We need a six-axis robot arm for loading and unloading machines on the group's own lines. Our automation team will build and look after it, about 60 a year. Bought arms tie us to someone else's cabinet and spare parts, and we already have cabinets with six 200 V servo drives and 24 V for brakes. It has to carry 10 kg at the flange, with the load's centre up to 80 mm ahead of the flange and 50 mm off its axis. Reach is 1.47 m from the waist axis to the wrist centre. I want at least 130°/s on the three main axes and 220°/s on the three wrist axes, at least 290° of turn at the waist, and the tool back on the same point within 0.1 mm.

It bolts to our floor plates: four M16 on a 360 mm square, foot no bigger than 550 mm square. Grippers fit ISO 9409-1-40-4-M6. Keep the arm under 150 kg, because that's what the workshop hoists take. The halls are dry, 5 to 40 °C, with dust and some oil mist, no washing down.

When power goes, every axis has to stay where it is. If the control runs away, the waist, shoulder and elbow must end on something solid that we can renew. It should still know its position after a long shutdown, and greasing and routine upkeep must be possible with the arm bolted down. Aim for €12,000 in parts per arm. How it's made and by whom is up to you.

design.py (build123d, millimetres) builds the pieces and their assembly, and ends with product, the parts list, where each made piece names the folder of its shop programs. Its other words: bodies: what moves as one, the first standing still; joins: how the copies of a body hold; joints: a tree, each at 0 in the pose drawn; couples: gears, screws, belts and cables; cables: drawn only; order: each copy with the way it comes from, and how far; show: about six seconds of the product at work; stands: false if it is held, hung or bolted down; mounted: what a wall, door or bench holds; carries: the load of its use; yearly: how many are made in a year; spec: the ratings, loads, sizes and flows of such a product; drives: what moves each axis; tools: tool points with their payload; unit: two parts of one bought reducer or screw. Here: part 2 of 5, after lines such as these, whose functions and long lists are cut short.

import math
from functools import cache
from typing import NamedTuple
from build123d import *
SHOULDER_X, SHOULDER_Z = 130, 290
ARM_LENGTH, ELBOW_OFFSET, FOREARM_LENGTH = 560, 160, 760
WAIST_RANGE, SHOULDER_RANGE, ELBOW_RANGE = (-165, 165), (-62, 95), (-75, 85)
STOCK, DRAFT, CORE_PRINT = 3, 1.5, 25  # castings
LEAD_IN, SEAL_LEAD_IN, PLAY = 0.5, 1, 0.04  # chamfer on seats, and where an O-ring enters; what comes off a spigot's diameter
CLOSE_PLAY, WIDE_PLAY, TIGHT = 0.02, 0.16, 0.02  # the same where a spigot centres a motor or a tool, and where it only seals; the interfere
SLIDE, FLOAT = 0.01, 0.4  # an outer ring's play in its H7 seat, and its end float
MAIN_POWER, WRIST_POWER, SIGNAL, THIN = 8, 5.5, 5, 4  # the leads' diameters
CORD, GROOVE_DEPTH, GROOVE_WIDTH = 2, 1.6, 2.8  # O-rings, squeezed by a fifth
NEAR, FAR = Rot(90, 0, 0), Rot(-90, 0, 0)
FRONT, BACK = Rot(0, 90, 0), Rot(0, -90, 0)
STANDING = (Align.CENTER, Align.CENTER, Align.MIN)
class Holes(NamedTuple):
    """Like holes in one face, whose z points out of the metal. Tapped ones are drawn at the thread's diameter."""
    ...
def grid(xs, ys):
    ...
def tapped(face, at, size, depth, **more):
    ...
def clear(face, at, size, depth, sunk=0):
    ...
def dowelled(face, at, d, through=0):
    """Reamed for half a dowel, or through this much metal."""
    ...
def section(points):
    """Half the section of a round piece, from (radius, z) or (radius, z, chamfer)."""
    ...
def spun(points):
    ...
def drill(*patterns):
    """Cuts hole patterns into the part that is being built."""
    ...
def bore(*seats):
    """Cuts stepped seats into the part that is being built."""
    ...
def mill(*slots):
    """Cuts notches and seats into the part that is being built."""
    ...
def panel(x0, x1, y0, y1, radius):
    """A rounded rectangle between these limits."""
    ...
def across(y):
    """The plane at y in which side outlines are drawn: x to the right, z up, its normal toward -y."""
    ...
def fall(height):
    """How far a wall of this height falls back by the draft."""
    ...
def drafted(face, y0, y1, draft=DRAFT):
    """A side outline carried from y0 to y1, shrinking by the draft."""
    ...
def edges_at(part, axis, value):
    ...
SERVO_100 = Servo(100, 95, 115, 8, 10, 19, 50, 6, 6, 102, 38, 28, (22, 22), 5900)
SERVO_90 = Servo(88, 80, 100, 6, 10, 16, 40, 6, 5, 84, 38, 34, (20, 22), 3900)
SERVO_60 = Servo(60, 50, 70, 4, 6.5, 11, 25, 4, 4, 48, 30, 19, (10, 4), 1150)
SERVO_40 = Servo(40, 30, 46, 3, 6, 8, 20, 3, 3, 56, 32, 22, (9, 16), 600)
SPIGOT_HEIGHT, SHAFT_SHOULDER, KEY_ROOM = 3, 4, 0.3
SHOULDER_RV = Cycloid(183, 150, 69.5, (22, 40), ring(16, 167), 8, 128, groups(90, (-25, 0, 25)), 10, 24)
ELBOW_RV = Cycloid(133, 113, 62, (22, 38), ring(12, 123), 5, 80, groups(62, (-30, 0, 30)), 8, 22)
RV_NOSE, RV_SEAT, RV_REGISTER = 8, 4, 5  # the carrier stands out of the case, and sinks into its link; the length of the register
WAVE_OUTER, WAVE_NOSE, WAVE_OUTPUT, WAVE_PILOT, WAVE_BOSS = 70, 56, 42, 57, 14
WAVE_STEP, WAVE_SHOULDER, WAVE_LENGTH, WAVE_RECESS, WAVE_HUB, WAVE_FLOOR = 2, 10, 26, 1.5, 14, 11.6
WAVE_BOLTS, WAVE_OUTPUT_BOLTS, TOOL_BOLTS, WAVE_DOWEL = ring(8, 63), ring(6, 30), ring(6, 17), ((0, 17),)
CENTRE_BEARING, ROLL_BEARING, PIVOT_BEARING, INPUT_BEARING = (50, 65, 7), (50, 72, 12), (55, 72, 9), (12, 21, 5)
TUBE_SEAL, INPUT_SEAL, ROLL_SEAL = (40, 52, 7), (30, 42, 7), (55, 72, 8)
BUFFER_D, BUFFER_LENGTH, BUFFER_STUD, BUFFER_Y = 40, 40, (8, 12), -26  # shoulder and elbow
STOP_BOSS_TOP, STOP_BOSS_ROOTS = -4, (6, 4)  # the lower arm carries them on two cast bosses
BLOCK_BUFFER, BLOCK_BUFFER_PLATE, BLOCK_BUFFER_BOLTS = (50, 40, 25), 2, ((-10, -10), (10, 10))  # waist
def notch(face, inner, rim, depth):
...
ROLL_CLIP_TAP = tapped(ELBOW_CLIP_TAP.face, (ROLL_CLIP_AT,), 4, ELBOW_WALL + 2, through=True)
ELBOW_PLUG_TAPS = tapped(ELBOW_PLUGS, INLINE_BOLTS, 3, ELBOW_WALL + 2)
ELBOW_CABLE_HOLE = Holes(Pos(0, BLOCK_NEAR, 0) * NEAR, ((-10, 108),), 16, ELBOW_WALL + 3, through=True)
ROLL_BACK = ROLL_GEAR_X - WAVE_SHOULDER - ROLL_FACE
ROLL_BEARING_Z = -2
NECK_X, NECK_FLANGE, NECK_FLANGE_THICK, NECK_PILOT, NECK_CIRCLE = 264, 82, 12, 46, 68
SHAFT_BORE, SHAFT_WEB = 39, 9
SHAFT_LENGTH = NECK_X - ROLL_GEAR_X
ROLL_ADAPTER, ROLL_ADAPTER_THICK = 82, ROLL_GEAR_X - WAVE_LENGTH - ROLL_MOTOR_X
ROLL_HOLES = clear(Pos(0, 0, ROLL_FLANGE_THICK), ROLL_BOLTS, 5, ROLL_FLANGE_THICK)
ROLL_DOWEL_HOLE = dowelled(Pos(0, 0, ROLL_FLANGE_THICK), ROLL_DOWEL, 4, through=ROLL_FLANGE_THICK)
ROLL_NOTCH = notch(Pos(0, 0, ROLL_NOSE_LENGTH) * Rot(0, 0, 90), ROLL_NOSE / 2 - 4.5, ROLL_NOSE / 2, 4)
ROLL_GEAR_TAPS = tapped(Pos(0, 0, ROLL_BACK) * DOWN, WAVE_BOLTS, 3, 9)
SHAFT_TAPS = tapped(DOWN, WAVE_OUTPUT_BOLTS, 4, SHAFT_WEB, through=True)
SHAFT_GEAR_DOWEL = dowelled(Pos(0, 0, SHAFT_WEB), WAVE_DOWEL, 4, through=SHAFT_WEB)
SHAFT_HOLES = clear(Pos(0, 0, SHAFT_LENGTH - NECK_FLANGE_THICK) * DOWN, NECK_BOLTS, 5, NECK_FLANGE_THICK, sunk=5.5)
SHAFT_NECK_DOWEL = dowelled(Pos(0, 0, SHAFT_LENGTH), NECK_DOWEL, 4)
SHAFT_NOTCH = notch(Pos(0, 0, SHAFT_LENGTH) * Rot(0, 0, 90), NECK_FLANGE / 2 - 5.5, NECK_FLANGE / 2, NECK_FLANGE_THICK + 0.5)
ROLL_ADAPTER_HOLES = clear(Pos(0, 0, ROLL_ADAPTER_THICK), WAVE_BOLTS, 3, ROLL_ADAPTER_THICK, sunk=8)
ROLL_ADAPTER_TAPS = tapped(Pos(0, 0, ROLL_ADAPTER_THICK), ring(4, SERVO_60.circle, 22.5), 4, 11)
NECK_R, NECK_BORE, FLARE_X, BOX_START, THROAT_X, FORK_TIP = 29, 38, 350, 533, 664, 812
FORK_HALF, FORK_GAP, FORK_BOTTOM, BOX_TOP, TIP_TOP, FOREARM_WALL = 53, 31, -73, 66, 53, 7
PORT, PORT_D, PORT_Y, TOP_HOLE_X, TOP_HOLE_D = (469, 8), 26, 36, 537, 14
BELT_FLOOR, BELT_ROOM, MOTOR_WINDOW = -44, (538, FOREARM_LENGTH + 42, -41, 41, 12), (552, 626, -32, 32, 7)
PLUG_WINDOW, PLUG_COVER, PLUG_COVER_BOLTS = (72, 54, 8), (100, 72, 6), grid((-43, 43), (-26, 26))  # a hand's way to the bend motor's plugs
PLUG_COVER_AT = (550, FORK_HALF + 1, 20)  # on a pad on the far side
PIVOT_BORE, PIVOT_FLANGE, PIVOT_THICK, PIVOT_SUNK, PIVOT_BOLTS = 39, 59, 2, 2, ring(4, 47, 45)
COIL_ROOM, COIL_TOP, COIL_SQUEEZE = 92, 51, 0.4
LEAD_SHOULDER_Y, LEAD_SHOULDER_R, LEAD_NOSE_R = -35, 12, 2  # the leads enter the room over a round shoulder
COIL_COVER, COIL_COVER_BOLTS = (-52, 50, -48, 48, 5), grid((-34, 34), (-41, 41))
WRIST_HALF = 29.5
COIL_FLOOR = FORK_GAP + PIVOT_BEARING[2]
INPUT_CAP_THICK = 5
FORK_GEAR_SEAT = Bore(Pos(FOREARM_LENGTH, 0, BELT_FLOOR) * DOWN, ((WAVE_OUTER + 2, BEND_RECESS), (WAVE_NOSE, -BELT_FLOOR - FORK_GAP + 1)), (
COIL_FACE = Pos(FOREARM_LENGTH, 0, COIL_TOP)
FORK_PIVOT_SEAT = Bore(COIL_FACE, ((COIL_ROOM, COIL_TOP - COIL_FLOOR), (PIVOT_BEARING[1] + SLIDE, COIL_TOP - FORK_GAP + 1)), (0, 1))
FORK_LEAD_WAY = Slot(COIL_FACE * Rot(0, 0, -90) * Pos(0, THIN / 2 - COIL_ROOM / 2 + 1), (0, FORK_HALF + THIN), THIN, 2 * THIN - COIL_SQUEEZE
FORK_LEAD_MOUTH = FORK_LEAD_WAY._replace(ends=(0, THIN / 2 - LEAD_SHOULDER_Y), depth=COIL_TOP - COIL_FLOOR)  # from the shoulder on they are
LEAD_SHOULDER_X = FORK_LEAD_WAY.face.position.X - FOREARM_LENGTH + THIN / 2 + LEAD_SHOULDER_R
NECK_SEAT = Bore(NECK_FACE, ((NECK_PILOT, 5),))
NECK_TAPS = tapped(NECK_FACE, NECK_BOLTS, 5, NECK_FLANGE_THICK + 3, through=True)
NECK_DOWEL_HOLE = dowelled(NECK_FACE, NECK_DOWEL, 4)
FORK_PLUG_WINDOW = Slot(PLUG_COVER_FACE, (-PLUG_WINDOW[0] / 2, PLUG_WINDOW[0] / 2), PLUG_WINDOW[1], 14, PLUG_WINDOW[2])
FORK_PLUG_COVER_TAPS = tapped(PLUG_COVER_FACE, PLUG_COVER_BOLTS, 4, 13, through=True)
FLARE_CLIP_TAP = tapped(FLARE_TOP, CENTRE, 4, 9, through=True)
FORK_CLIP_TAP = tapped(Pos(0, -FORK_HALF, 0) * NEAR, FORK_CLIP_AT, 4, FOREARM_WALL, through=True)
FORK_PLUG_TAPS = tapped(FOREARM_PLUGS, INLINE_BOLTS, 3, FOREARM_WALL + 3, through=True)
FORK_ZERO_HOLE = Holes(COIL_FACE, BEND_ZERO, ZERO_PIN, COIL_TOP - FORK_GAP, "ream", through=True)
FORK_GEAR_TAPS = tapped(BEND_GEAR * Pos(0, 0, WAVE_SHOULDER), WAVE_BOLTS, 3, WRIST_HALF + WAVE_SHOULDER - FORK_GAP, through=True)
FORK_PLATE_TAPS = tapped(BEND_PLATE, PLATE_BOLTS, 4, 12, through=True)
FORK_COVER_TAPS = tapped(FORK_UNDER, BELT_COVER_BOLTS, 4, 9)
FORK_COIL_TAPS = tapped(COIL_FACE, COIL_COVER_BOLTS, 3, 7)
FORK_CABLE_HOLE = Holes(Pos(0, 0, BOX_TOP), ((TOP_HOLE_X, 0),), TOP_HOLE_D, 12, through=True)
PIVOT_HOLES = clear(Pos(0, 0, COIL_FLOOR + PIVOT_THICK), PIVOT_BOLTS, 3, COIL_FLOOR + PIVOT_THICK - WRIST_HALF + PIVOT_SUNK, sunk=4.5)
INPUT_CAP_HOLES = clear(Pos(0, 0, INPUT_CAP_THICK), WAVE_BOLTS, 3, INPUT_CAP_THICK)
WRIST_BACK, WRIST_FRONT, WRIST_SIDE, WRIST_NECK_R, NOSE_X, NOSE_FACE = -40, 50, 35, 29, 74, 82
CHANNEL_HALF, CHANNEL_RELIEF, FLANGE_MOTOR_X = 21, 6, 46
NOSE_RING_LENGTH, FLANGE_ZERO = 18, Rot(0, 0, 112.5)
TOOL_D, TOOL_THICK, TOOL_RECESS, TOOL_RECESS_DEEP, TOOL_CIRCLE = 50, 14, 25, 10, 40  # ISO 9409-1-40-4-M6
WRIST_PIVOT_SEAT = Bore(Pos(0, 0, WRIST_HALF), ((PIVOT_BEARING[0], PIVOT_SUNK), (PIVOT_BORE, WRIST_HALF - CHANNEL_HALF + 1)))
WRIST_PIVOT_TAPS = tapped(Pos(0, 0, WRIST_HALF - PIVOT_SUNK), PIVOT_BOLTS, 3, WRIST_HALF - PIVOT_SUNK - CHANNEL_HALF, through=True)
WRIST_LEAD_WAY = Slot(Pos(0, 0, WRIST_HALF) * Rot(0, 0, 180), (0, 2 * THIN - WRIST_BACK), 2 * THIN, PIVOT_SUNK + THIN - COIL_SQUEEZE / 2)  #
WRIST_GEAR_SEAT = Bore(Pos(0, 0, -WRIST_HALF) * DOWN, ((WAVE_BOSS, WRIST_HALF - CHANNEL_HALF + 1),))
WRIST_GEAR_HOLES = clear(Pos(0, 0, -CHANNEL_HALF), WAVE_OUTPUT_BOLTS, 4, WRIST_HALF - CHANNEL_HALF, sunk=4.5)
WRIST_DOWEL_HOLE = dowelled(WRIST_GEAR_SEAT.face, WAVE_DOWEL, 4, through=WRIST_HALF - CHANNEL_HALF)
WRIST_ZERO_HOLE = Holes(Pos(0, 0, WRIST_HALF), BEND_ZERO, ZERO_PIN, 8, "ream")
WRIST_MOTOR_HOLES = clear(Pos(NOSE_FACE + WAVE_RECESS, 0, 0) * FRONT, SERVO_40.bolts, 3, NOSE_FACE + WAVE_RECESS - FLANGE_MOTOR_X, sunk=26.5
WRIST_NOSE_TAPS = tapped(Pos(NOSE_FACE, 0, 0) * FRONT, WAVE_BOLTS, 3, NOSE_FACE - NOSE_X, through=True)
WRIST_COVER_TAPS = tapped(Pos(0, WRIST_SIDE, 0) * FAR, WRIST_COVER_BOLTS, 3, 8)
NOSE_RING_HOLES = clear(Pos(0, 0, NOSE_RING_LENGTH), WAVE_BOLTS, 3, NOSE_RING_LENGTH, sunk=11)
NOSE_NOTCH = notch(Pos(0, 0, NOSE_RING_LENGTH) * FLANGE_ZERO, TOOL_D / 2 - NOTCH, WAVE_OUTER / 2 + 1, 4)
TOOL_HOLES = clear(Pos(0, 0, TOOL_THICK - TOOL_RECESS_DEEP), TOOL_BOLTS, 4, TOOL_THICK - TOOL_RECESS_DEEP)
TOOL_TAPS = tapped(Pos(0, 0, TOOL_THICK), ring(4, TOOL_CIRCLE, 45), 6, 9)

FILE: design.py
TOOL_PIN_HOLE = Holes(Pos(0, 0, TOOL_THICK), ((TOOL_CIRCLE / 2, 0),), 6, 7, "ream")
TOOL_DOWEL_HOLE = dowelled(Pos(0, 0, TOOL_THICK), WAVE_DOWEL, 4, through=TOOL_THICK)
TOOL_NOTCH = notch(Pos(0, 0, TOOL_THICK) * FLANGE_ZERO, TOOL_D / 2 - 4.5, TOOL_D / 2, 10)


# ================================================================ castings
@cache
def base_form():
    """The base as the pattern shapes it."""
    with BuildPart() as part:
        with BuildSketch(Plane.XY.offset(-STOCK)):
            RectangleRounded(PLATE, PLATE, PLATE_CORNER)
        extrude(amount=PLATE_THICK + STOCK, taper=2 * DRAFT)
        fillet(edges_at(part, Axis.Z, PLATE_THICK), 3)
        with BuildSketch(Plane.XY.offset(PLATE_THICK)) as plan:
            Circle(PEDESTAL_R)
            Rectangle(STOCK + 2.5 - BOX_X, 2 * BOX_HALF, align=(Align.MAX, Align.CENTER))
            fillet(plan.vertices().filter_by(lambda v: abs(v.Y) > 1), 10)
        extrude(amount=PEDESTAL_TOP + STOCK - PLATE_THICK, taper=DRAFT)
        root = PEDESTAL_R - 12
        gusset = Solid.make_loft([Pos(0, 0, z) * panel(root, x, -t / 2, t / 2, 3).wire() for z, x, t in ((PLATE_THICK, GUSSET_FOOT, GUSSET_THICK), (GUSSET_TOP, PEDESTAL_R - 4, GUSSET_THICK - 5))], ruled=True)
        fillet(edges_at(part, Axis.Z, PLATE_THICK).filter_by(lambda e: max(abs(v) for v in e @ 0.5) < 230), 8)
        with PolarLocations(0, 3, -90, 270):
            add(gusset)
        fillet(part.edges(Select.NEW), 3)
    return part.part


@cache
def base_core():
    """The rooms above and below the floor, and the connector box, with their prints."""
    inner, bottom, top = PEDESTAL_R - PEDESTAL_WALL, -STOCK - CORE_PRINT, PEDESTAL_TOP + STOCK + CORE_PRINT
    with BuildPart() as part:
        with BuildSketch(Plane.XZ) as room:
            Polygon((0, bottom), (inner - 1, bottom), (inner, -STOCK), (inner - 1, WEB_Z), (BOSS_R, WEB_Z), (BOSS_R - 8, BOSS_BOTTOM - STOCK), (TUBE_D / 2 - STOCK, BOSS_BOTTOM - STOCK), (TUBE_D / 2 - STOCK, BOSS_TOP + STOCK), (BOSS_R - 1, BOSS_TOP + STOCK), (BOSS_R + 2, WEB_Z + WEB_THICK), (inner - 1, WEB_Z + WEB_THICK), (inner - 2, LEDGE_Z), (LEDGE_R, LEDGE_Z), (LEDGE_R - 2, top), (0, top), align=None)
            fillet(room.vertices().filter_by(lambda v: v.X > BOSS_R - 0.5 and WEB_Z - 1 < v.Y < LEDGE_Z + 1), 5)
        revolve(axis=Axis.Z)
        with BuildPart(mode=Mode.PRIVATE) as box:
            with BuildSketch(Plane.XY.offset(bottom + 1)):
                add(panel(BOX_X + BOX_WALL + 2, -135, BOX_WALL - BOX_HALF, BOX_HALF - BOX_WALL, 12))
            extrude(amount=LEDGE_Z - 3 - bottom)
            fillet(box.edges().group_by(Axis.Z)[-1], 5)
        add(box.part)
        with BuildSketch(Plane.YZ.offset(BOSS_R - 12), mode=Mode.PRIVATE) as rib:
            half, edge = WEB_RIB / 2, WEB_Z - 26
            Polygon((0.5 - half, edge), (half - 0.5, edge), (half + 0.5, WEB_Z), (half + 6, WEB_Z), (half + 6, WEB_Z + 2), (-half - 6, WEB_Z + 2), (-half - 6, WEB_Z), (-half - 0.5, WEB_Z), align=None)
            fillet(rib.vertices().filter_by(lambda v: abs(v.X) < half + 1), 3)
        extrude([Rot(0, 0, a) * rib.sketch.face() for a in (0, 60, 120, 240, 300)], inner + 17 - BOSS_R, mode=Mode.SUBTRACT)
        with BuildSketch(Plane.YZ.offset(BOSS_R - 10), mode=Mode.PRIVATE) as bead:
            r, web = DRAIN_BEAD / 2, WEB_Z + WEB_THICK
            flank = [(half - 1, DRAIN_Z - 2 * r), (r, WEB_Z), (r + 6, WEB_Z), (r + 6, web), (r, web), (r - 1, DRAIN_Z + r)]
            Polygon(*flank, *[(-y, z) for y, z in flank[::-1]], align=None)
            fillet(bead.vertices().filter_by(lambda v: half < abs(v.X) < r + 1), 3)
        extrude(Rot(0, 0, DRAIN_TURN) * bead.sketch.face(), inner + 15 - BOSS_R, mode=Mode.SUBTRACT)
    return part.part


def make_base():
    with BuildPart() as part:
        add(base_form())
        add(base_core(), mode=Mode.SUBTRACT)
        split(bisect_by=Plane.XY, keep=Keep.TOP)
        split(bisect_by=Plane.XY.offset(PEDESTAL_TOP), keep=Keep.BOTTOM)
        with Locations((0, 0, BOSS_TOP)):
            Cylinder(BOSS_R + 2, 2 * STOCK, align=STANDING, mode=Mode.SUBTRACT)
        with Locations(BASE_UNDER):
            Cylinder(BOSS_R - 16, 2 * STOCK, align=STANDING, mode=Mode.SUBTRACT)
        with BuildSketch(Plane(BOX_FACE)):
            add(panel(BOX_SILL - BOX_MIDDLE, BOX_MIDDLE, -BOX_HALF - 5, BOX_HALF + 5, 1))
        extrude(amount=20, mode=Mode.SUBTRACT)
        with BuildSketch(Plane(BOX_FACE)):
            RectangleRounded(BOX_WINDOW[1], BOX_WINDOW[0], BOX_WINDOW[2])
        extrude(amount=-BOX_WALL - 4, mode=Mode.SUBTRACT)
        bore(BASE_SEAT, BASE_TUBE_MOUTH)
        drill(ANCHOR_HOLES, BASE_DRAINS, BASE_CARRIER_HOLES, BASE_CARRIER_DOWEL, BASE_EARTH_TAP, BASE_TUBE_TAPS, BASE_CLIP_TAPS, BASE_GREASE_HOLE, BASE_GREASE_TAP, BASE_STOP_TAPS, BASE_DECK_TAPS, BASE_DECK_DOWELS, BASE_PANEL_TAPS)
    return part.part


@cache
def turntable_form():
    with BuildPart() as part:
        with BuildSketch(Plane.XY.offset(SLAB_BOTTOM)) as plan:
            Circle(SLAB_R)
            with Locations((SLAB_BACK, 0)):
                Rectangle(2 * SLAB_R, 2 * SLAB_HALF, align=(Align.MIN, Align.CENTER), mode=Mode.INTERSECT)
            Rectangle(-MOTOR_SEAT_BACK, 2 * MOTOR_SEAT_HALF, align=(Align.MAX, Align.CENTER))
            Circle(CHAMBER_D / 2 + CHAMBER_WALL)
            with Locations(EAR):
                Rectangle(-EAR[0], SLAB_HALF - EAR[1], align=(Align.MIN, Align.MIN))
            fillet(plan.vertices().filter_by(lambda v: v.X < SLAB_R - 10 and not (v.X == SLAB_BACK and 0 < v.Y < SLAB_HALF)), 16)
            fillet(plan.vertices().filter_by(lambda v: v.X == SLAB_BACK and v.Y > 0), 8)
            Rectangle(LUG_R, 2 * LUG_HALF + fall(SLAB_TOP - SLAB_BOTTOM), align=(Align.MIN, Align.CENTER))
            fillet(plan.vertices().filter_by(lambda v: SLAB_R - 10 < v.X < SLAB_R), LUG_ROOT)
            fillet(plan.vertices().filter_by(lambda v: v.X == LUG_R), 4.5)
        extrude(amount=SLAB_TOP - SLAB_BOTTOM, taper=DRAFT)
        fillet(edges_at(part, Axis.Z, SLAB_TOP), 3)
        extrude(Pos(0, 0, SLAB_TOP) * panel(MOTOR_SEAT_BACK + 7, PAD_FRONT, -PAD_HALF, PAD_HALF, 8), PAD_TOP + STOCK - SLAB_TOP, taper=5)
        fillet(part.faces().filter_by(Axis.Z).sort_by(Axis.Z)[-2].inner_wires()[0].edges(), 2)
        rib = Solid.make_loft([Pos(0, 0, z) * panel(-t / 2, t / 2, -y, y, 2).wire() for z, y, t in ((SLAB_BOTTOM, SEAT_RIB_FOOT, SEAT_RIB_THICK), (SLAB_TOP - 5, MOTOR_SEAT_HALF + 1, SEAT_RIB_THICK - 2))], ruled=True)
        with Locations(*[(x, 0) for x in SEAT_RIBS]):
            add(rib)
        with Locations((0, 0, HUB_BOTTOM - STOCK)):
            Cone(HUB_R - 1, HUB_R, SLAB_BOTTOM - HUB_BOTTOM + STOCK, align=STANDING)
    return part.part


@cache
def turntable_core():
    """The chamber of the reducer and its gears, with its print."""
    r, face, ceiling = CHAMBER_D / 2 - STOCK, HUB_BOTTOM - STOCK, CHAMBER_TOP - STOCK
    with BuildPart() as part:
        with BuildSketch(Plane.XZ) as chamber:
            Polygon((0, face - CORE_PRINT), (r, face - CORE_PRINT), (r + 1, face), (r, ceiling), (0, ceiling), align=None)
            fillet(chamber.vertices().filter_by(lambda v: v.X and v.Y == ceiling), 4)
        revolve(axis=Axis.Z)
    return part.part


def make_turntable():
    with BuildPart() as part:
        add(turntable_form())
        add(turntable_core(), mode=Mode.SUBTRACT)
        split(bisect_by=Plane.XY.offset(HUB_BOTTOM), keep=Keep.TOP)
        split(bisect_by=Plane.XY.offset(PAD_TOP), keep=Keep.BOTTOM)
        bore(TABLE_SEAT, TABLE_SEAL_SEAT, TABLE_MOTOR_SEAT)
        drill(TABLE_CASE_TAPS, TABLE_MOTOR_TAPS, TABLE_INNER_HOLES, TABLE_OUTER_HOLES, TABLE_DOWEL_HOLES, TABLE_EYE_TAPS, TABLE_ZERO_HOLE, TABLE_FIXTURE_HOLE, TABLE_GREASE_TAPS)
    return part.part


def cast_bore(x, z, d, parting, y0, y1):
    """The room of a bore along y that the two halves of the mould leave, narrowest at their parting."""
    slope = math.tan(math.radians(DRAFT))
    return Pos(x, 0, z) * FAR * spun([(0, y0), (d / 2 + (parting - y0) * slope, y0), (d / 2, parting), (d / 2 + (y1 - parting) * slope, y1), (0, y1)])


@cache
def shoulder_bracket_form():
    far, axis = BRACKET_HALF + STOCK, (SHOULDER_X, SHOULDER_Z)
    root, tip = [(axis[0] + x, axis[1] + z) for x, z in SHOULDER_BUFFERS[1].face(-SHOULDER_RANGE[1], DRUM_R - 10, BUTTRESS_R, back=fall(BUFFER_Y - BRACKET_PARTING))]
    with BuildSketch() as side:
        Polygon((BRACKET_BACK, PAD_TOP - 2 * STOCK), (BRACKET_FRONT, PAD_TOP - 2 * STOCK), (BRACKET_FRONT, BUTTRESS_BOTTOM), (tip[0], BUTTRESS_BOTTOM), tip, root, (axis[0], BRACKET_TOP), (BRACKET_BACK, BRACKET_TOP), align=None)
        with Locations(axis):
            Circle(DRUM_R)
        fillet(side.vertices().filter_by(lambda v: v.X < axis[0] and abs(v.Y - BRACKET_TOP) < 1e-6), 10)
        fillet(side.vertices().filter_by(lambda v: root[0] < v.X < tip[0] and v.Y < root[1]), BUTTRESS_ROOT)
        fillet(side.vertices().filter_by(lambda v: v.X > tip[0] - 1e-6), 3.5)
        add(panel(*BRACKET_ARCH[:2], PAD_TOP - 20, BRACKET_ARCH[2], 6), mode=Mode.SUBTRACT)
        fillet(side.vertices().filter_by(lambda v: v.X == BRACKET_FRONT and v.Y > PAD_TOP), 3.5)
        fillet(side.vertices().filter_by(lambda v: v.Y < PAD_TOP - STOCK), 4)
    with BuildPart() as part:
        add([drafted(side.sketch, BRACKET_PARTING, y) for y in (-BRACKET_HALF, far)])
        fillet(edges_at(part, Axis.Y, -BRACKET_HALF), 3)
        with Locations(BRACKET_CLIP_TAP.face * Pos(0, -8)):
            Box(30, far + 8, 5, align=(Align.CENTER, Align.MIN, Align.MIN), mode=Mode.SUBTRACT)
        x0, x1, z0, z1, r = BRACKET_POCKET
        with BuildPart(mode=Mode.PRIVATE) as pocket:
            add(drafted(panel(x0 - 2, x1 + 2, z0 - 2, z1 + 2, r + 2), far, BRACKET_PARTING))
            fillet(edges_at(pocket, Axis.Y, BRACKET_PARTING), 6)
        x, z, d, deep = BRACKET_RECESS
        with BuildPart(mode=Mode.PRIVATE) as recess:
            with Locations(Pos(x, far, z) * NEAR):
                Cone(d / 2 + 1, d / 2 - 1, deep, align=STANDING)
            fillet(edges_at(recess, Axis.Y, far - deep), 6)
        add([pocket.part, recess.part, cast_bore(SHOULDER_X, SHOULDER_Z, SHOULDER_RV.pilot - 10, BRACKET_PARTING, -far, far + 1)], mode=Mode.SUBTRACT)
    return part.part


def make_shoulder_bracket():
    with BuildPart() as part:
        add(shoulder_bracket_form())
        split(bisect_by=Plane.XY.offset(PAD_TOP), keep=Keep.TOP)
        split(bisect_by=across(BRACKET_HALF), keep=Keep.TOP)
        bore(BRACKET_SEAT, BRACKET_BACK_SEAT, BRACKET_CABLE_WAY)
        mill(BRACKET_NOTCH, BRACKET_STOP_SEAT)
        drill(BRACKET_CASE_TAPS, BRACKET_ADAPTER_TAPS, BRACKET_JUNCTION_TAPS, BRACKET_FOOT_TAPS, BRACKET_DOWEL_HOLES, BRACKET_CLIP_TAP)
    return part.part


def tangent_point(centre, radius, point, side):
    """Where a line from point touches the circle; side is 1 or -1."""
    turn = math.atan2(point[1] - centre[1], point[0] - centre[0]) + side * math.acos(radius / math.dist(centre, point))
    return (centre[0] + radius * math.cos(turn), centre[1] + radius * math.sin(turn))


@cache
def arm_outline():
    foot, head = (0, 0), (0, ARM_LENGTH)
    with BuildSketch() as side:
        with BuildLine():
            front = FilletPolyline(tangent_point(foot, ARM_FOOT_R, ARM_FRONT_EDGE[0], -1), *ARM_FRONT_EDGE, tangent_point(head, ARM_HEAD_R, ARM_FRONT_EDGE[-1], 1), radius=220)
            back = FilletPolyline(tangent_point(head, ARM_HEAD_R, ARM_BACK_EDGE[0], -1), *ARM_BACK_EDGE, tangent_point(foot, ARM_FOOT_R, ARM_BACK_EDGE[-1], 1), radius=700)
            ends = [line.vertices().sort_by(Axis.Y) for line in (front, back)]
            ThreePointArc(ends[0][-1], (0, ARM_LENGTH + ARM_HEAD_R), ends[1][-1])
            ThreePointArc(ends[1][0], (0, -ARM_FOOT_R), ends[0][0])
        make_face()
    return side.sketch


def stop_boss(corners):
    """Drawn from the parting, because the shoulder's stands a little over the arm's front edge."""
    with BuildPart() as boss:
        with BuildSketch(mode=Mode.PRIVATE) as outline:
            Polygon(*corners, align=None)
            fillet(outline.vertices(), 5.5)
        add(drafted(outline.sketch, ARM_PARTING, STOP_BOSS_TOP))
        fillet(edges_at(boss, Axis.Y, STOP_BOSS_TOP), 3)
    return boss.part


@cache
def lower_arm_form():
    proud = fall(BUFFER_Y - ARM_PARTING)
    back, front = [buffer.foot(*radii, proud=proud) for buffer, radii in zip(SHOULDER_BUFFERS, SHOULDER_BOSS_R)]
    rear, fore = [[(x, z + ARM_LENGTH) for x, z in buffer.foot(ELBOW_BOSS_R[0] - proud, ELBOW_BOSS_R[1] + proud, proud=proud)] for buffer in ELBOW_BUFFERS]
    with BuildPart() as part:
        add([drafted(arm_outline(), ARM_PARTING, y) for y in (ARM_OUTER, ARM_INNER)])
        fillet(edges_at(part, Axis.Y, ARM_OUTER), ARM_EDGE)
        fillet(edges_at(part, Axis.Y, ARM_INNER), 3)
        for corners, root in zip(((*front, SHOULDER_BOSS_NOSE, *back[::-1], SHOULDER_BOSS_HEEL), (*rear, *fore[::-1])), STOP_BOSS_ROOTS):
            add(stop_boss(corners))
            fillet(part.edges(Select.NEW), root)
        for z, d in ARM_BOSSES:
            with Locations(Pos(0, ARM_INNER, z) * FAR):
                Cone(d / 2, d / 2 - 0.5, ARM_SEAT_Y + STOCK - ARM_INNER, align=STANDING)
        for grooves, width in ((FOOT_GROOVES + LOWER_GROOVES, LOWER_GROOVE_WIDTH), (UPPER_GROOVES, UPPER_GROOVE_WIDTH)):
            for a, b in grooves:
                with BuildSketch(mode=Mode.PRIVATE) as slot:
                    SlotCenterPoint((Vector(a) + Vector(b)) / 2, b, width)
                add(drafted(slot.sketch, ARM_OUTER, ARM_OUTER + GROOVE_DEEP, 2), mode=Mode.SUBTRACT)
        fillet(edges_at(part, Axis.Y, ARM_OUTER + GROOVE_DEEP), 4)
    return part.part


@cache
def lower_arm_core():
    """The room inside the link, with its prints through the inner face."""
    outer, inner = ARM_OUTER + GROOVE_DEEP + ARM_WALL, ARM_INNER - ARM_WALL
    with BuildPart() as part:
        with BuildSketch(across(outer)) as room:
            Polygon(*ARM_ROOM, align=None)
            fillet(room.vertices(), 14)
            with Locations(ARM_POST):
                Circle(ARM_POST_D / 2, mode=Mode.SUBTRACT)
        extrude(amount=outer - inner)
        fillet(edges_at(part, Axis.Y, outer) + edges_at(part, Axis.Y, inner), 5)
        for x, z in ARM_PRINTS:
            with Locations(Pos(x, inner, z) * FAR):
                Cone(ARM_PRINT_D / 2 + 0.5, ARM_PRINT_D / 2 - 1, ARM_WALL + CORE_PRINT, align=STANDING)
    return part.part

def make_lower_arm():
    with BuildPart() as part:
        add(lower_arm_form())
        add(lower_arm_core(), mode=Mode.SUBTRACT)
        for z, d in ARM_BOSSES:
            with Locations(Pos(0, ARM_SEAT_Y, z) * FAR):
                Cylinder(d / 2 + 1, 2 * STOCK, align=STANDING, mode=Mode.SUBTRACT)
        bore(*ARM_SEATS)
        mill(ARM_NOTCH)
        drill(ARM_SHOULDER_HOLES, ARM_ELBOW_HOLES, *ARM_DOWEL_HOLES, *ARM_BUFFER_TAPS, ARM_ZERO_HOLE, ARM_EARTH_TAP, ARM_CLIP_TAP, ARM_LOOP_TAP, ARM_GREASE_TAPS)
    return part.part


@cache
def case_outline():
    top = ELBOW_OFFSET + CASE_HALF
    with BuildSketch() as side:
        Polygon(*CASE_HEEL, (CASE_FRONT, CASE_HEEL[-1][1]), (CASE_FRONT, top), (CASE_BACK, top), align=None)
        fillet(side.vertices().filter_by(lambda v: CASE_BACK < v.X < CASE_FRONT), 90)
        fillet(side.vertices().filter_by(lambda v: v.X in (CASE_BACK, CASE_FRONT)), 14)
    return side.sketch


@cache
def elbow_housing_form():
    far, drum = BLOCK_FAR + STOCK, DRUM_FAR - DRUM_STEP
    with BuildSketch() as side:
        heel = [*ELBOW_BUFFERS[0].face(ELBOW_RANGE[0], HEEL_R, back=-HEEL_NOSE), *ELBOW_BUFFERS[0].face(ELBOW_RANGE[0], HEEL_R, ELBOW_R - 20, back=HEEL_NOSE)]
        Polygon((0, 0), *ELBOW_CHIN[::-1], (BLOCK_FRONT, BLOCK_TOP), (BLOCK_BACK, BLOCK_TOP), (BLOCK_BACK, HEEL_TOP), *heel, align=None)
        Circle(ELBOW_R)
        fillet(side.vertices().filter_by(lambda v: v.X > 0 and 1 < abs(v.Y) < BLOCK_TOP - 1), 30)
        fillet(side.vertices().filter_by(lambda v: v.X < 0 and 1 < v.Y < HEEL_TOP + 1), 5)
        fillet(side.vertices().filter_by(lambda v: v.Y > BLOCK_TOP - 1), 7)
    with BuildPart(mode=Mode.PRIVATE) as case:
        add([drafted(case_outline(), 0, y) for y in (CASE_NEAR, CASE_FAR)])
        fillet(edges_at(case, Axis.Y, CASE_NEAR) + edges_at(case, Axis.Y, CASE_FAR), 9)
    with BuildPart() as part:
        add([drafted(side.sketch, 0, y) for y in (BLOCK_NEAR, far)])
        fillet(edges_at(part, Axis.Y, BLOCK_NEAR), 3)
        with BuildSketch(Plane.YZ) as step:
            Polygon((drum, -2 * ELBOW_R), (far + 4, -2 * ELBOW_R), (far + 4, BLOCK_SLOPE[1] + 5), (drum, BLOCK_SLOPE[0]), align=None)
            fillet(step.vertices().filter_by(lambda v: v.X == drum and v.Y > 0), 15)
        extrude(amount=2 * BLOCK_FRONT, both=True, mode=Mode.SUBTRACT)
        add(case.part)
        fillet(part.edges(Select.NEW), 3)
        with Locations(Pos(0, drum, 0) * FAR):
            Cone(ELBOW_ADAPTER / 2 + 2, ELBOW_ADAPTER / 2 + 1, DRUM_FAR + STOCK - drum, align=STANDING)
        fillet(edges_at(part, Axis.Y, drum).filter_by(lambda e: e.geom_type == GeomType.CIRCLE and abs(e.radius - ELBOW_ADAPTER / 2 - 2) < 1e-6), 2)
        with BuildPart(mode=Mode.PRIVATE) as boss:
            with BuildSketch(Plane.XY.offset(ELBOW_OFFSET)):
                Polygon((ROLL_FACE - 20, -CASE_HALF), (ROLL_FACE + 1.6, -CASE_HALF), (ROLL_FACE + STOCK, 0), (ROLL_FACE + 1.6, CASE_HALF), (ROLL_FACE - 20, CASE_HALF), align=None)
            extrude(amount=CASE_HALF, both=True)
            with Locations(ROLL_MOUTH):
                Cylinder(ROLL_FLANGE / 2, 50, mode=Mode.INTERSECT)
        add(boss.part)
        with Locations(Pos(ELBOW_EYE_X, CASE_FAR, ELBOW_OFFSET) * FAR):
            Cone(EYE_BOSS / 2, EYE_BOSS / 2 - 1, far - CASE_FAR, align=STANDING)
        fillet(edges_at(part, Axis.Y, CASE_FAR).filter_by(lambda e: e.geom_type == GeomType.CIRCLE and abs(e.radius - EYE_BOSS / 2) < 1e-6), 3)
        with BuildPart(mode=Mode.PRIVATE) as stop_way:
            with BuildSketch(mode=Mode.PRIVATE) as sector:
                back, front = [buffer.face(end, ELBOW_RV.pilot / 2, 2 * ELBOW_R, back=-fall(BUFFER_Y - BLOCK_NEAR)) for buffer, end in zip(ELBOW_BUFFERS, ELBOW_RANGE)]
                Polygon(*back, (-2 * ELBOW_R, -2 * ELBOW_R), (2 * ELBOW_R, -2 * ELBOW_R), *front[::-1], align=None)
                Circle(ELBOW_RV.outer / 2, mode=Mode.SUBTRACT)
                fillet(sector.vertices().filter_by(lambda v: abs(v.X) < ELBOW_R and v.Y > 0), 5)
            add(drafted(sector.sketch, BLOCK_NEAR, STOP_WAY_Y))
            fillet(edges_at(stop_way, Axis.Y, STOP_WAY_Y), 3)
        add(stop_way.part, mode=Mode.SUBTRACT)
        add(cast_bore(0, 0, ELBOW_RV.pilot - 9, 0, BLOCK_NEAR - 1, DRUM_FAR + STOCK + 1), mode=Mode.SUBTRACT)
    return part.part


@cache
def elbow_housing_core():
    """The room for the roll motor and its cartridge, with prints through the front bore and the side window."""
    wall = ELBOW_WALL + 2
    with BuildPart() as part:
        with BuildSketch(Plane.YZ.offset(BLOCK_BACK + wall)):
            near, top, inner = BLOCK_NEAR + ELBOW_WALL, BLOCK_TOP - wall, BLOCK_FAR - 12
            Polygon((near, ELBOW_ROOM_FLOOR), (DRUM_FAR - wall - 5, ELBOW_ROOM_FLOOR), (inner, BLOCK_SLOPE[1] + 2), (inner, top), (near, top), align=None)
        extrude(amount=BLOCK_FRONT - BLOCK_BACK - 2 * wall)
        fillet(part.edges(), 8)
        with BuildPart(mode=Mode.PRIVATE) as case:
            with BuildSketch(across(CASE_NEAR + ELBOW_WALL)):
                add(case_outline())
                offset(amount=-wall)
                with Locations((ROLL_FACE - 22, 0)):
                    Rectangle(50, 4 * ELBOW_OFFSET, align=(Align.MIN, Align.CENTER), mode=Mode.SUBTRACT)
            extrude(amount=CASE_NEAR - CASE_FAR + 2 * ELBOW_WALL)
            fillet(case.edges().filter_by(Axis.Y, reverse=True), 4)
        with BuildPart(mode=Mode.PRIVATE) as chin:
            with BuildSketch(across(near + 1)) as crescent:
                Polygon(*grid((20,), (ELBOW_ROOM_FLOOR + 15, CHIN_ROOM_FLOOR)), *grid((BLOCK_FRONT - wall - 1,), (CHIN_ROOM_FLOOR, ELBOW_ROOM_FLOOR + 15)), align=None)
                Circle(ELBOW_ADAPTER / 2 + 2, mode=Mode.SUBTRACT)
                fillet(crescent.vertices(), 6)
            extrude(amount=near + wall + 7 - DRUM_FAR)
            fillet(chin.edges().filter_by(Axis.Y, reverse=True), 4)
        add([case.part, chin.part])
        with Locations(ROLL_MOUTH * Pos(0, 0, -30)):
            Cylinder(ROLL_BODY / 2 - STOCK, 30 + STOCK + CORE_PRINT, align=STANDING)
        x0, x1, z0, z1, r = ELBOW_WINDOW
        add(drafted(panel(x0 - 0.5, x1 + 0.5, z0 - 0.5, z1 + 0.5, r), inner - 2, BLOCK_FAR + STOCK + CORE_PRINT, 2))
    return part.part


def make_elbow_housing():
    with BuildPart() as part:
        add(elbow_housing_form())
        add(elbow_housing_core(), mode=Mode.SUBTRACT)
        split(bisect_by=across(BLOCK_FAR), keep=Keep.TOP)
        split(bisect_by=Plane(ROLL_MOUTH), keep=Keep.BOTTOM)
        with Locations(ELBOW_BACK):
            Cylinder(ELBOW_ADAPTER / 2 + 3, 2 * STOCK, align=STANDING, mode=Mode.SUBTRACT)
        with Locations(ROLL_COVER_FACE):
            Box(ROLL_COVER_SEAT, 4 * BLOCK_FAR, STOCK, align=STANDING, mode=Mode.SUBTRACT)
        bore(ELBOW_SEAT, ELBOW_BACK_SEAT, ELBOW_ROLL_SEAT, ELBOW_ROLL_WINDOW)
        drill(ELBOW_CASE_TAPS, ELBOW_ADAPTER_TAPS, ELBOW_COVER_TAPS, ELBOW_ROLL_TAPS, ELBOW_ROLL_DOWEL, ELBOW_ROLL_COVER_TAPS, ELBOW_EYE_TAP, ELBOW_ZERO_HOLE, ELBOW_CLIP_TAP, ROLL_CLIP_TAP, ELBOW_PLUG_TAPS, ELBOW_CABLE_HOLE)
    return part.part


def forearm_section(x, half, bottom, top, lower, upper):
    """The forearm's outline at x, with its lower and upper corner radii; top and bottom fall away from the parting by the draft."""
    fall = half * math.tan(math.radians(DRAFT))
    with BuildSketch(Plane.YZ.offset(x)) as sketch:
        Polygon((0, bottom), (half, bottom + fall), (half, top - fall), (0, top), (-half, top - fall), (-half, bottom + fall), align=None)
        fillet(sketch.vertices().filter_by(lambda v: v.X and v.Y < 0), lower)
        fillet(sketch.vertices().filter_by(lambda v: abs(v.X) == half and abs(v.Y - top + fall) < 1e-6), upper)
    return sketch.sketch


@cache
def forearm_form():
    raw, flare = FORK_BOTTOM - STOCK - 1, NECK_R + 1
    with BuildPart() as part:
        loft([forearm_section(FLARE_X, flare, -flare, flare, 28, 28), forearm_section(BOX_START, FORK_HALF, raw, BOX_TOP, 3, 9), forearm_section(FORK_TIP + 2, FORK_HALF, raw, TIP_TOP, 3, 5)], ruled=True)
        with BuildSketch(Plane.XY) as tip:
            ease = FORK_HALF * math.tan(math.radians(DRAFT))
            Polygon((FLARE_X - 5, -FORK_HALF - 1), (FORK_TIP - ease - 5, -FORK_HALF - 1), (FORK_TIP - ease, 4 - FORK_HALF), (FORK_TIP, 0), (FORK_TIP - ease, FORK_HALF - 4), (FORK_TIP - ease - 5, FORK_HALF + 1), (FLARE_X - 5, FORK_HALF + 1), align=None)
        extrude(amount=-2 * raw, both=True, mode=Mode.INTERSECT)
        for side in (-1, 1):
            gap = panel(THROAT_X - ease, FORK_TIP + 30, -FORK_GAP - ease, FORK_GAP + ease, 8)
            add(drafted(gap, side * FORK_HALF, 0), mode=Mode.SUBTRACT)
            with Locations(Pos(PORT[0], side * 25, PORT[1]) * (FAR if side > 0 else NEAR)):
                Cone(PORT_D / 2 - 0.5, PORT_D / 2 + 0.5, FORK_HALF - 25, align=STANDING, mode=Mode.SUBTRACT)
        back, front = NECK_X - STOCK, NECK_X + NECK_FLANGE_THICK + 2
        with BuildSketch(Plane.XY) as neck:
            Polygon((back, 0), (FLARE_X + 1, 0), (FLARE_X + 1, NECK_R), (front + 1, NECK_R), (front, NECK_FLANGE / 2), (back + 1.2, NECK_FLANGE / 2), align=None)
            fillet(neck.vertices().filter_by(lambda v: v.X == front + 1), 4)
        revolve(axis=Axis.X)
        (x, y, z), (length, height, corner) = PLUG_COVER_AT, PLUG_COVER
        add(drafted(panel(x - length / 2 - 1, x + length / 2 + 1, z - height / 2 - 1, z + height / 2 + 1, corner + 1), NECK_R, y + STOCK))
    return part.part


@cache
def forearm_core():
    """The neck's bore, the motor's room and the belt's room, with prints through the neck and under the cheek."""
    wall, floor = FOREARM_WALL, BELT_FLOOR + 10
    half, top, r = FORK_HALF - wall, BOX_TOP - wall, NECK_BORE / 2
    with BuildPart() as part:
        loft([forearm_section(FLARE_X + 5, r + 3, -r - 3, r + 3, r + 1, r + 1), forearm_section(BOX_START - 14, half - 1.5, FORK_BOTTOM + wall + 3, top - 3, 8, 8), forearm_section(BOX_START - 10, half - 5.5, FORK_BOTTOM + wall + 7, top - 7, 5, 5)], ruled=True)
        loft([forearm_section(BOX_START - 20, half - 3, floor, top - 5, 6, 8), forearm_section(BOX_START + 4, half, floor, top, 6, 8), forearm_section(THROAT_X - wall - 7, half, floor, top - 5, 6, 8), forearm_section(THROAT_X - wall - 3, half - 4, floor + 4, top - 9, 3, 5)], ruled=True)
        with Locations(Pos(NECK_X - STOCK - CORE_PRINT, 0, 0) * FRONT):
            Cylinder(r, FLARE_X + 10 - NECK_X + STOCK + CORE_PRINT, align=STANDING)
        for (x0, x1, y0, y1, corner), z0, z1 in ((MOTOR_WINDOW, floor + 1, BELT_FLOOR - 5), (BELT_ROOM, BELT_FLOOR - STOCK, FORK_BOTTOM - STOCK - CORE_PRINT)):
            extrude(Pos(0, 0, z1) * panel(x0 + STOCK, x1 - STOCK, y0 + STOCK, y1 - STOCK, corner), z0 - z1)
        fillet(part.faces().filter_by(Axis.Z).filter_by_position(Axis.Z, BELT_FLOOR - STOCK - 0.1, BELT_FLOOR - STOCK + 0.1)[0].outer_wire().edges(), 3)
    return part.part


def lead_shoulder():
    """The end of the wall between the leads' way and the coil's room, which the leads bend over as the coil winds in."""
    with BuildSketch() as sketch:
        with Locations((LEAD_SHOULDER_X, LEAD_SHOULDER_Y)):
            Circle(LEAD_SHOULDER_R)
        Circle(COIL_ROOM / 2, mode=Mode.SUBTRACT)
        fillet(sketch.vertices().sort_by(Axis.Y)[-1], LEAD_NOSE_R)
    return sketch.sketch


def make_forearm():
    with BuildPart() as part:
        add(forearm_form())
        add(forearm_core(), mode=Mode.SUBTRACT)
        split(bisect_by=Plane.XY.offset(FORK_BOTTOM), keep=Keep.TOP)
        split(bisect_by=Plane.YZ.offset(NECK_X), keep=Keep.TOP)
        split(bisect_by=across(PLUG_COVER_AT[1]), keep=Keep.TOP)
        extrude(Pos(0, 0, BELT_FLOOR) * panel(*BELT_ROOM), FORK_BOTTOM - BELT_FLOOR, mode=Mode.SUBTRACT)
        extrude(Pos(0, 0, BELT_FLOOR) * panel(*MOTOR_WINDOW), 12, mode=Mode.SUBTRACT)
        with Locations(COIL_FACE * Pos(COIL_COVER[0] - 1, 0)):
            Box(3 * FORK_HALF, 3 * FORK_HALF, BOX_TOP - COIL_TOP, align=(Align.MIN, Align.CENTER, Align.MIN), mode=Mode.SUBTRACT)
        bore(FORK_GEAR_SEAT, FORK_PIVOT_SEAT, NECK_SEAT)
        mill(FORK_PLUG_WINDOW, FORK_LEAD_WAY, FORK_LEAD_MOUTH)
        with BuildSketch(Plane(COIL_FACE)):
            with Locations((LEAD_SHOULDER_X, LEAD_SHOULDER_Y)):
                Rectangle(LEAD_SHOULDER_R + THIN / 2, -LEAD_SHOULDER_Y, align=(Align.MAX, Align.MIN))
            add(lead_shoulder(), mode=Mode.SUBTRACT)
        extrude(amount=-FORK_LEAD_MOUTH.depth, mode=Mode.SUBTRACT)
        drill(NECK_TAPS, NECK_DOWEL_HOLE, FORK_GEAR_TAPS, FORK_PLATE_TAPS, FORK_COVER_TAPS, FORK_COIL_TAPS, FORK_PLUG_TAPS, FORK_PLUG_COVER_TAPS, FLARE_CLIP_TAP, FORK_CLIP_TAP, FORK_ZERO_HOLE, FORK_CABLE_HOLE)
    return part.part


# ================================================================ turned pieces: half sections as (radius, z, chamfer)
def spigot(d, play=PLAY):
    return (d - play) / 2


def groove(r, z, play=PLAY):
    """An O-ring's groove at z, in an outside of nominal radius r that is drawn toward +z."""
    return [(spigot(2 * r, play), z - GROOVE_WIDTH / 2), (r - GROOVE_DEPTH, z - GROOVE_WIDTH / 2), (r - GROOVE_DEPTH, z + GROOVE_WIDTH / 2), (spigot(2 * r, play), z + GROOVE_WIDTH / 2)]


def adapter_profile(outer, unit, motor, face_y):
    """Between a cycloidal reducer and its motor: its skirt centres on the reducer's own register. z = 0 lies on the housing."""
    seal_top, skirt = INPUT_SEAL[2] - ADAPTER_PILOT, CARRIER_Y + unit.length - RV_REGISTER + 0.5 - face_y
    return [(INPUT_SEAL[1] / 2, -ADAPTER_PILOT, LEAD_IN), (unit.register / 2, -ADAPTER_PILOT), (unit.register / 2, skirt, LEAD_IN), (spigot(unit.pilot, WIDE_PLAY), skirt, 1), *groove(unit.pilot / 2, ADAPTER_GROOVE, WIDE_PLAY), (spigot(unit.pilot, WIDE_PLAY), 0), (outer / 2, 0, LEAD_IN), (outer / 2, ADAPTER_THICK, 1),
            (motor.spigot / 2, ADAPTER_THICK, LEAD_IN), (motor.spigot / 2, ADAPTER_THICK - SPIGOT_HEIGHT - 0.5), (17, ADAPTER_THICK - SPIGOT_HEIGHT - 0.5), (17, seal_top), (INPUT_SEAL[1] / 2, seal_top)]


def adapter_holes(bolts, size, motor, clip):
    """Its own screws, the motor's, the grease port, and a cable clip's screw."""
    face = Pos(0, 0, ADAPTER_THICK)
    return clear(face, bolts, size, ADAPTER_THICK), tapped(face, motor.bolts, motor.screw, motor.screw + 7), tapped(face, ((-motor.frame / 2 - 6, 0),), 6, 10, deeper=ADAPTER_THICK + ADAPTER_PILOT + 0.5), tapped(face, clip, 4, 8)


SHOULDER_ADAPTER_PROFILE, SHOULDER_ADAPTER_HOLES = adapter_profile(SHOULDER_ADAPTER, SHOULDER_RV, SERVO_100, BRACKET_HALF), adapter_holes(SHOULDER_ADAPTER_BOLTS, 8, SERVO_100, SHOULDER_ADAPTER_CLIP)
ELBOW_ADAPTER_PROFILE, ELBOW_ADAPTER_HOLES = adapter_profile(ELBOW_ADAPTER, ELBOW_RV, SERVO_90, DRUM_FAR), adapter_holes(ELBOW_ADAPTER_BOLTS, 6, SERVO_90, ELBOW_ADAPTER_CLIP)
TUBE_PROFILE = [(TUBE_BORE / 2, -TUBE_FLANGE[1], 3), (TUBE_FLANGE[0] / 2, -TUBE_FLANGE[1], LEAD_IN), (TUBE_FLANGE[0] / 2, 0, LEAD_IN), (spigot(TUBE_D), 0), *groove(TUBE_D / 2, TUBE_GROOVE), (spigot(TUBE_D), TUBE_LENGTH, 1), (TUBE_BORE / 2, TUBE_LENGTH, 1.5)]
GEAR_PROFILE = [(GEAR_BORE / 2, 0, LEAD_IN), (MODULE * (GEAR_TEETH + 2) / 2, 0), (MODULE * (GEAR_TEETH + 2) / 2, GEAR_WIDTH), (GEAR_BORE / 2, GEAR_WIDTH, LEAD_IN)]
PINION_PROFILE = [(SERVO_90.shaft / 2, 0, LEAD_IN), (MODULE * (PINION_TEETH + 2) / 2, 0), (MODULE * (PINION_TEETH + 2) / 2, PINION_WIDTH), (PINION_HUB / 2, PINION_WIDTH), (PINION_HUB / 2, PINION_LENGTH, LEAD_IN), (SERVO_90.shaft / 2, PINION_LENGTH, LEAD_IN)]
ROLL_HOUSING_PROFILE = [(WAVE_NOSE / 2, ROLL_BACK, LEAD_IN), (ROLL_BODY / 2 - 1, ROLL_BACK, 1), (ROLL_BODY / 2 - 1, -22), (spigot(ROLL_BODY), -20), (spigot(ROLL_BODY), 0), (ROLL_FLANGE / 2, 0, LEAD_IN), (ROLL_FLANGE / 2, ROLL_FLANGE_THICK, 1), (ROLL_NOSE / 2, ROLL_FLANGE_THICK), (ROLL_NOSE / 2, ROLL_NOSE_LENGTH, 1),
                        (spigot(ROLL_BEARING[1], -SLIDE), ROLL_NOSE_LENGTH, 1), (spigot(ROLL_BEARING[1], -SLIDE), ROLL_BEARING_Z - FLOAT), (ROLL_BEARING[1] / 2 - 2, ROLL_BEARING_Z - FLOAT), (ROLL_BEARING[1] / 2 - 2, ROLL_BACK + 14), (WAVE_NOSE / 2, ROLL_BACK + 14)]
SHAFT_SEAT = ROLL_FACE + ROLL_BEARING_Z + ROLL_BEARING[2] - ROLL_GEAR_X
ROLL_SHAFT_PROFILE = [(0, 0), (WAVE_OUTPUT / 2, 0), (WAVE_OUTPUT / 2, -1.5, 0.3), (24.5, -1.5, LEAD_IN), (24.5, SHAFT_SEAT - 18), (spigot(ROLL_BEARING[0], -TIGHT), SHAFT_SEAT - 16), (spigot(ROLL_BEARING[0], -TIGHT), SHAFT_SEAT), (ROLL_SEAL[0] / 2, SHAFT_SEAT, 1), (ROLL_SEAL[0] / 2, SHAFT_LENGTH - NECK_FLANGE_THICK),
                      (NECK_FLANGE / 2, SHAFT_LENGTH - NECK_FLANGE_THICK, LEAD_IN), (NECK_FLANGE / 2, SHAFT_LENGTH, LEAD_IN), (spigot(NECK_PILOT), SHAFT_LENGTH), (spigot(NECK_PILOT), SHAFT_LENGTH + 4, LEAD_IN), (SHAFT_BORE / 2, SHAFT_LENGTH + 4, LEAD_IN), (SHAFT_BORE / 2, SHAFT_WEB), (0, SHAFT_WEB)]
ROLL_ADAPTER_PROFILE = [(SERVO_60.spigot / 2, -WAVE_RECESS + 0.2), (spigot(WAVE_PILOT), -WAVE_RECESS + 0.2, 0.3), (spigot(WAVE_PILOT), 0), (ROLL_ADAPTER / 2, 0, LEAD_IN), (ROLL_ADAPTER / 2, ROLL_ADAPTER_THICK, LEAD_IN), (SERVO_60.spigot / 2, ROLL_ADAPTER_THICK, LEAD_IN)]  # the wave generator passes through with its motor
INPUT_BEARING_Z = -WAVE_RECESS + 0.2
INPUT_CAP_PROFILE = [(spigot(INPUT_BEARING[1], -SLIDE), INPUT_BEARING_Z, 0.3), (spigot(WAVE_PILOT), INPUT_BEARING_Z, 0.3), (spigot(WAVE_PILOT), 0), (WAVE_OUTER / 2, 0, 0.3), (WAVE_OUTER / 2, INPUT_CAP_THICK, 0.3), (9.5, INPUT_CAP_THICK), (9.5, INPUT_BEARING_Z + INPUT_BEARING[2]), (spigot(INPUT_BEARING[1], -SLIDE), INPUT_BEARING_Z + INPUT_BEARING[2])]
PIVOT_FOOT, PIVOT_JOURNAL = WRIST_HALF - PIVOT_SUNK, spigot(PIVOT_BEARING[0], -TIGHT / 2)
PIVOT_PROFILE = [(PIVOT_BORE / 2, PIVOT_FOOT, 1), (spigot(PIVOT_BEARING[0], CLOSE_PLAY), PIVOT_FOOT, 0.3), (spigot(PIVOT_BEARING[0], CLOSE_PLAY), FORK_GAP - 0.5), (PIVOT_JOURNAL, FORK_GAP), (PIVOT_JOURNAL, COIL_FLOOR),
                 (PIVOT_FLANGE / 2, COIL_FLOOR), (PIVOT_FLANGE / 2, COIL_FLOOR + PIVOT_THICK, LEAD_IN), (PIVOT_BORE / 2, COIL_FLOOR + PIVOT_THICK, 1)]
NOSE_RING_PROFILE = [(WAVE_NOSE / 2 + 0.02, 0, LEAD_IN), (WAVE_OUTER / 2 + 1, 0, 1), (WAVE_OUTER / 2 + 1, NOSE_RING_LENGTH, LEAD_IN), (TOOL_D / 2 + 0.3, NOSE_RING_LENGTH, LEAD_IN), (TOOL_D / 2 + 0.3, WAVE_SHOULDER - WAVE_STEP + 0.5), (WAVE_NOSE / 2 + 0.02, WAVE_SHOULDER - WAVE_STEP + 0.5)]
TOOL_PROFILE = [(0, 0), (WAVE_OUTPUT / 2, 0), (WAVE_OUTPUT / 2, -1.5, 0.3), (spigot(TOOL_D, CLOSE_PLAY), -1.5, 0.3), (spigot(TOOL_D, CLOSE_PLAY), TOOL_THICK, LEAD_IN), (TOOL_RECESS / 2, TOOL_THICK, LEAD_IN), (TOOL_RECESS / 2, TOOL_THICK - TOOL_RECESS_DEEP), (0, TOOL_THICK - TOOL_RECESS_DEEP)]
WRIST_BLANK_R = 47
WRIST_PROFILE = [(0, WRIST_BACK), (WRIST_BLANK_R, WRIST_BACK), (WRIST_BLANK_R, WRIST_FRONT), (WRIST_NECK_R, WRIST_FRONT), (WRIST_NECK_R, NOSE_X), (WAVE_OUTER / 2, NOSE_X), (WAVE_OUTER / 2, NOSE_FACE, LEAD_IN), (spigot(WAVE_PILOT), NOSE_FACE), (spigot(WAVE_PILOT), NOSE_FACE + WAVE_RECESS - 0.2, 0.3),
                 (SERVO_40.spigot / 2, NOSE_FACE + WAVE_RECESS - 0.2, LEAD_IN), (SERVO_40.spigot / 2, FLANGE_MOTOR_X - 4), (0, FLANGE_MOTOR_X - 4)]


def turned(profile, *holes, notches=()):
    with BuildPart() as part:
        revolve(section(profile), axis=Axis.Z)
        mill(*notches)
        drill(*holes)
    return part.part


def make_cable_tube():
    return turned(TUBE_PROFILE, TUBE_HOLES)


def make_shoulder_adapter():
    return turned(SHOULDER_ADAPTER_PROFILE, *SHOULDER_ADAPTER_HOLES)


def make_elbow_adapter():
    return turned(ELBOW_ADAPTER_PROFILE, *ELBOW_ADAPTER_HOLES)


def make_roll_housing():
    return turned(ROLL_HOUSING_PROFILE, ROLL_HOLES, ROLL_DOWEL_HOLE, ROLL_GEAR_TAPS, notches=[ROLL_NOTCH])


def make_roll_shaft():
    return turned(ROLL_SHAFT_PROFILE, SHAFT_TAPS, SHAFT_GEAR_DOWEL, SHAFT_HOLES, SHAFT_NECK_DOWEL, notches=[SHAFT_NOTCH])


def make_roll_adapter():
    return turned(ROLL_ADAPTER_PROFILE, ROLL_ADAPTER_HOLES, ROLL_ADAPTER_TAPS)

def make_input_cap():
    return turned(INPUT_CAP_PROFILE, INPUT_CAP_HOLES)


def make_pivot_sleeve():
    return turned(PIVOT_PROFILE, PIVOT_HOLES)


def make_nose_ring():
    return turned(NOSE_RING_PROFILE, NOSE_RING_HOLES, notches=[NOSE_NOTCH])


def make_tool_flange():
    return turned(TOOL_PROFILE, TOOL_HOLES, TOOL_TAPS, TOOL_PIN_HOLE, TOOL_DOWEL_HOLE, notches=[TOOL_NOTCH])


def tooth_gaps(teeth):
    """The gaps of an involute spur gear of 20 degrees; a tooth stands on +x."""
    pitch, pressure = MODULE * teeth / 2, math.radians(20)
    base, root, tip = pitch * math.cos(pressure), pitch - 1.25 * MODULE, pitch + MODULE + 0.3

    def flank(r, side):
        lean = math.acos(min(base / r, 1))
        half = math.pi / (2 * teeth) + BACKLASH / (2 * pitch) + math.tan(lean) - lean - math.tan(pressure) + pressure
        return (r * math.cos(half), side * r * math.sin(half))

    foot = max(base, root + 0.05)
    with BuildSketch() as gap:
        with BuildLine():
            for side in (-1, 1):
                Line(flank(root, side), flank(foot, side))
                Spline(*[flank(foot + (tip - foot) * share, side) for share in (0, 0.1, 0.3, 0.6, 1)])
            for r in (root, tip):
                Line(flank(r, -1), flank(r, 1))
        make_face()
    return [Rot(0, 0, 360 * (k + 0.5) / teeth) * gap.face() for k in range(teeth)]


def key_top(motor):
    """From the axis to the back of the motor shaft's key, DIN 6885."""
    return motor.shaft / 2 + 0.4 * motor.key


def keyway(motor, z0, z1):
    with Locations((0, 0, z0)):
        Box(key_top(motor) + KEY_ROOM, motor.key, z1 - z0, align=(Align.MIN, Align.CENTER, Align.MIN), mode=Mode.SUBTRACT)


def make_waist_gear():
    with BuildPart() as part:
        revolve(section(GEAR_PROFILE), axis=Axis.Z)
        extrude(tooth_gaps(GEAR_TEETH), GEAR_WIDTH, dir=(0, 0, 1), mode=Mode.SUBTRACT)
        drill(GEAR_HOLES)
    return part.part


def make_waist_pinion():
    with BuildPart() as part:
        revolve(section(PINION_PROFILE), axis=Axis.Z)
        extrude(tooth_gaps(PINION_TEETH), PINION_WIDTH, dir=(0, 0, 1), mode=Mode.SUBTRACT)
        keyway(SERVO_90, 0, PINION_LENGTH)
    return part.part


def make_wrist_body():
    with BuildPart() as part:
        add(FRONT * spun(WRIST_PROFILE))
        with BuildSketch(Plane.YZ.offset(WRIST_BACK)):
            Circle(WRIST_BLANK_R + 1)
            Rectangle(2 * WRIST_SIDE, 2 * WRIST_HALF, mode=Mode.SUBTRACT)
        extrude(amount=WRIST_FRONT - WRIST_BACK, mode=Mode.SUBTRACT)
        with BuildSketch(across(-CHANNEL_HALF)):  # the motor's channel, relieved at its end for the cutter's radius
            with Locations((FLANGE_MOTOR_X, 0)):
                Rectangle(FLANGE_MOTOR_X - WRIST_BACK, 2 * CHANNEL_HALF, align=(Align.MAX, Align.CENTER))
            with Locations((FLANGE_MOTOR_X - CHANNEL_RELIEF, 0)):
                SlotCenterToCenter(SERVO_40.frame, 2 * CHANNEL_RELIEF, rotation=90)
        extrude(amount=-CHANNEL_HALF - WRIST_SIDE, mode=Mode.SUBTRACT)
        bore(WRIST_PIVOT_SEAT, WRIST_GEAR_SEAT)
        mill(WRIST_LEAD_WAY)
        drill(WRIST_GEAR_HOLES, WRIST_PIVOT_TAPS, WRIST_DOWEL_HOLE, WRIST_ZERO_HOLE, WRIST_MOTOR_HOLES, WRIST_NOSE_TAPS, WRIST_COVER_TAPS)
    return part.part


# ================================================================ pieces cut from sheet and plate
def plate(outline, thickness, *holes):
    with BuildPart() as part:
        extrude(outline, thickness)
        drill(*holes)
    return part.part


def deck_ring_outline():
    with BuildSketch() as sketch:
        Circle(DECK_R)
        add(panel(-2 * DECK_R, 5 - STOP_FOOT[0], -(STOP_FOOT[2] + STOP_PLAY) / 2, (STOP_FOOT[2] + STOP_PLAY) / 2, 5), mode=Mode.SUBTRACT)
        Circle(DECK_BORE / 2, mode=Mode.SUBTRACT)
    return sketch.sketch


def make_deck_ring():
    return plate(deck_ring_outline(), DECK_THICK, DECK_HOLES, DECK_DOWEL_HOLES, DECK_ZERO_HOLE)


def stop_flank(x):
    """Half the wedge's thickness at x."""
    turn = math.radians(STOP_TURN)
    return x * math.tan(turn) - (LUG_HALF + BLOCK_BUFFER[2]) / math.cos(turn)


def stop_wedge():
    outer = STOP_FOOT[1]
    with BuildSketch() as wedge:
        Polygon(*[(x, side * stop_flank(x)) for x, side in ((STOP_NOSE, -1), (outer, -1), (outer, 1), (STOP_NOSE, 1))], align=None)
        fillet(wedge.vertices().filter_by(lambda v: v.X < outer), 2)
    return wedge.sketch


def make_waist_stop():
    """x runs outward from the waist's axis."""
    inner, outer, width = STOP_FOOT
    with BuildPart() as part:
        with Locations((inner, 0)):
            Box(outer - inner, width, DECK_THICK, align=(Align.MIN, Align.CENTER, Align.MIN))
        extrude(Pos(0, 0, DECK_THICK) * stop_wedge(), STOP_HEIGHT - DECK_THICK)
        fillet(edges_at(part, Axis.Z, DECK_THICK).filter_by(lambda e: inner < (e @ 0.5).X < outer and abs((e @ 0.5).Y) < width / 2), STOP_ROOT)
        drill(STOP_HOLES, *STOP_TAPS)
    return part.part


def connector_plate_outline():
    with BuildSketch() as sketch:
        RectangleRounded(PANEL[1], PANEL[0], 6)
        with Locations(*SOCKETS):
            Circle(SOCKET_HOLE / 2, mode=Mode.SUBTRACT)
        RectangleRounded(*HATCH_WINDOW, 2, mode=Mode.SUBTRACT)
    return sketch.sketch


def make_connector_plate():
    return plate(connector_plate_outline(), PANEL_THICK, PANEL_HOLES, PANEL_TAPS)


def battery_hatch_outline():
    with BuildSketch() as sketch:
        RectangleRounded(*HATCH, 4)
    return sketch.sketch


def make_battery_hatch():
    return plate(battery_hatch_outline(), PANEL_THICK, HATCH_HOLES, HATCH_TAPS)


def junction_plate_outline():
    with BuildSketch() as sketch:
        RectangleRounded(*JUNCTION, 6)
        RectangleRounded(*HOOD_CUT, 3, mode=Mode.SUBTRACT)
    return sketch.sketch


def make_junction_plate():
    return plate(junction_plate_outline(), JUNCTION_THICK, JUNCTION_HOLES, JUNCTION_TAPS)


def elbow_cover_outline():
    x0, x1, z0, z1, _ = ELBOW_WINDOW
    with BuildSketch() as sketch:
        RectangleRounded(x1 - x0 + 2 * COVER_MARGIN, z1 - z0 + 2 * COVER_MARGIN, 8)
    return sketch.sketch
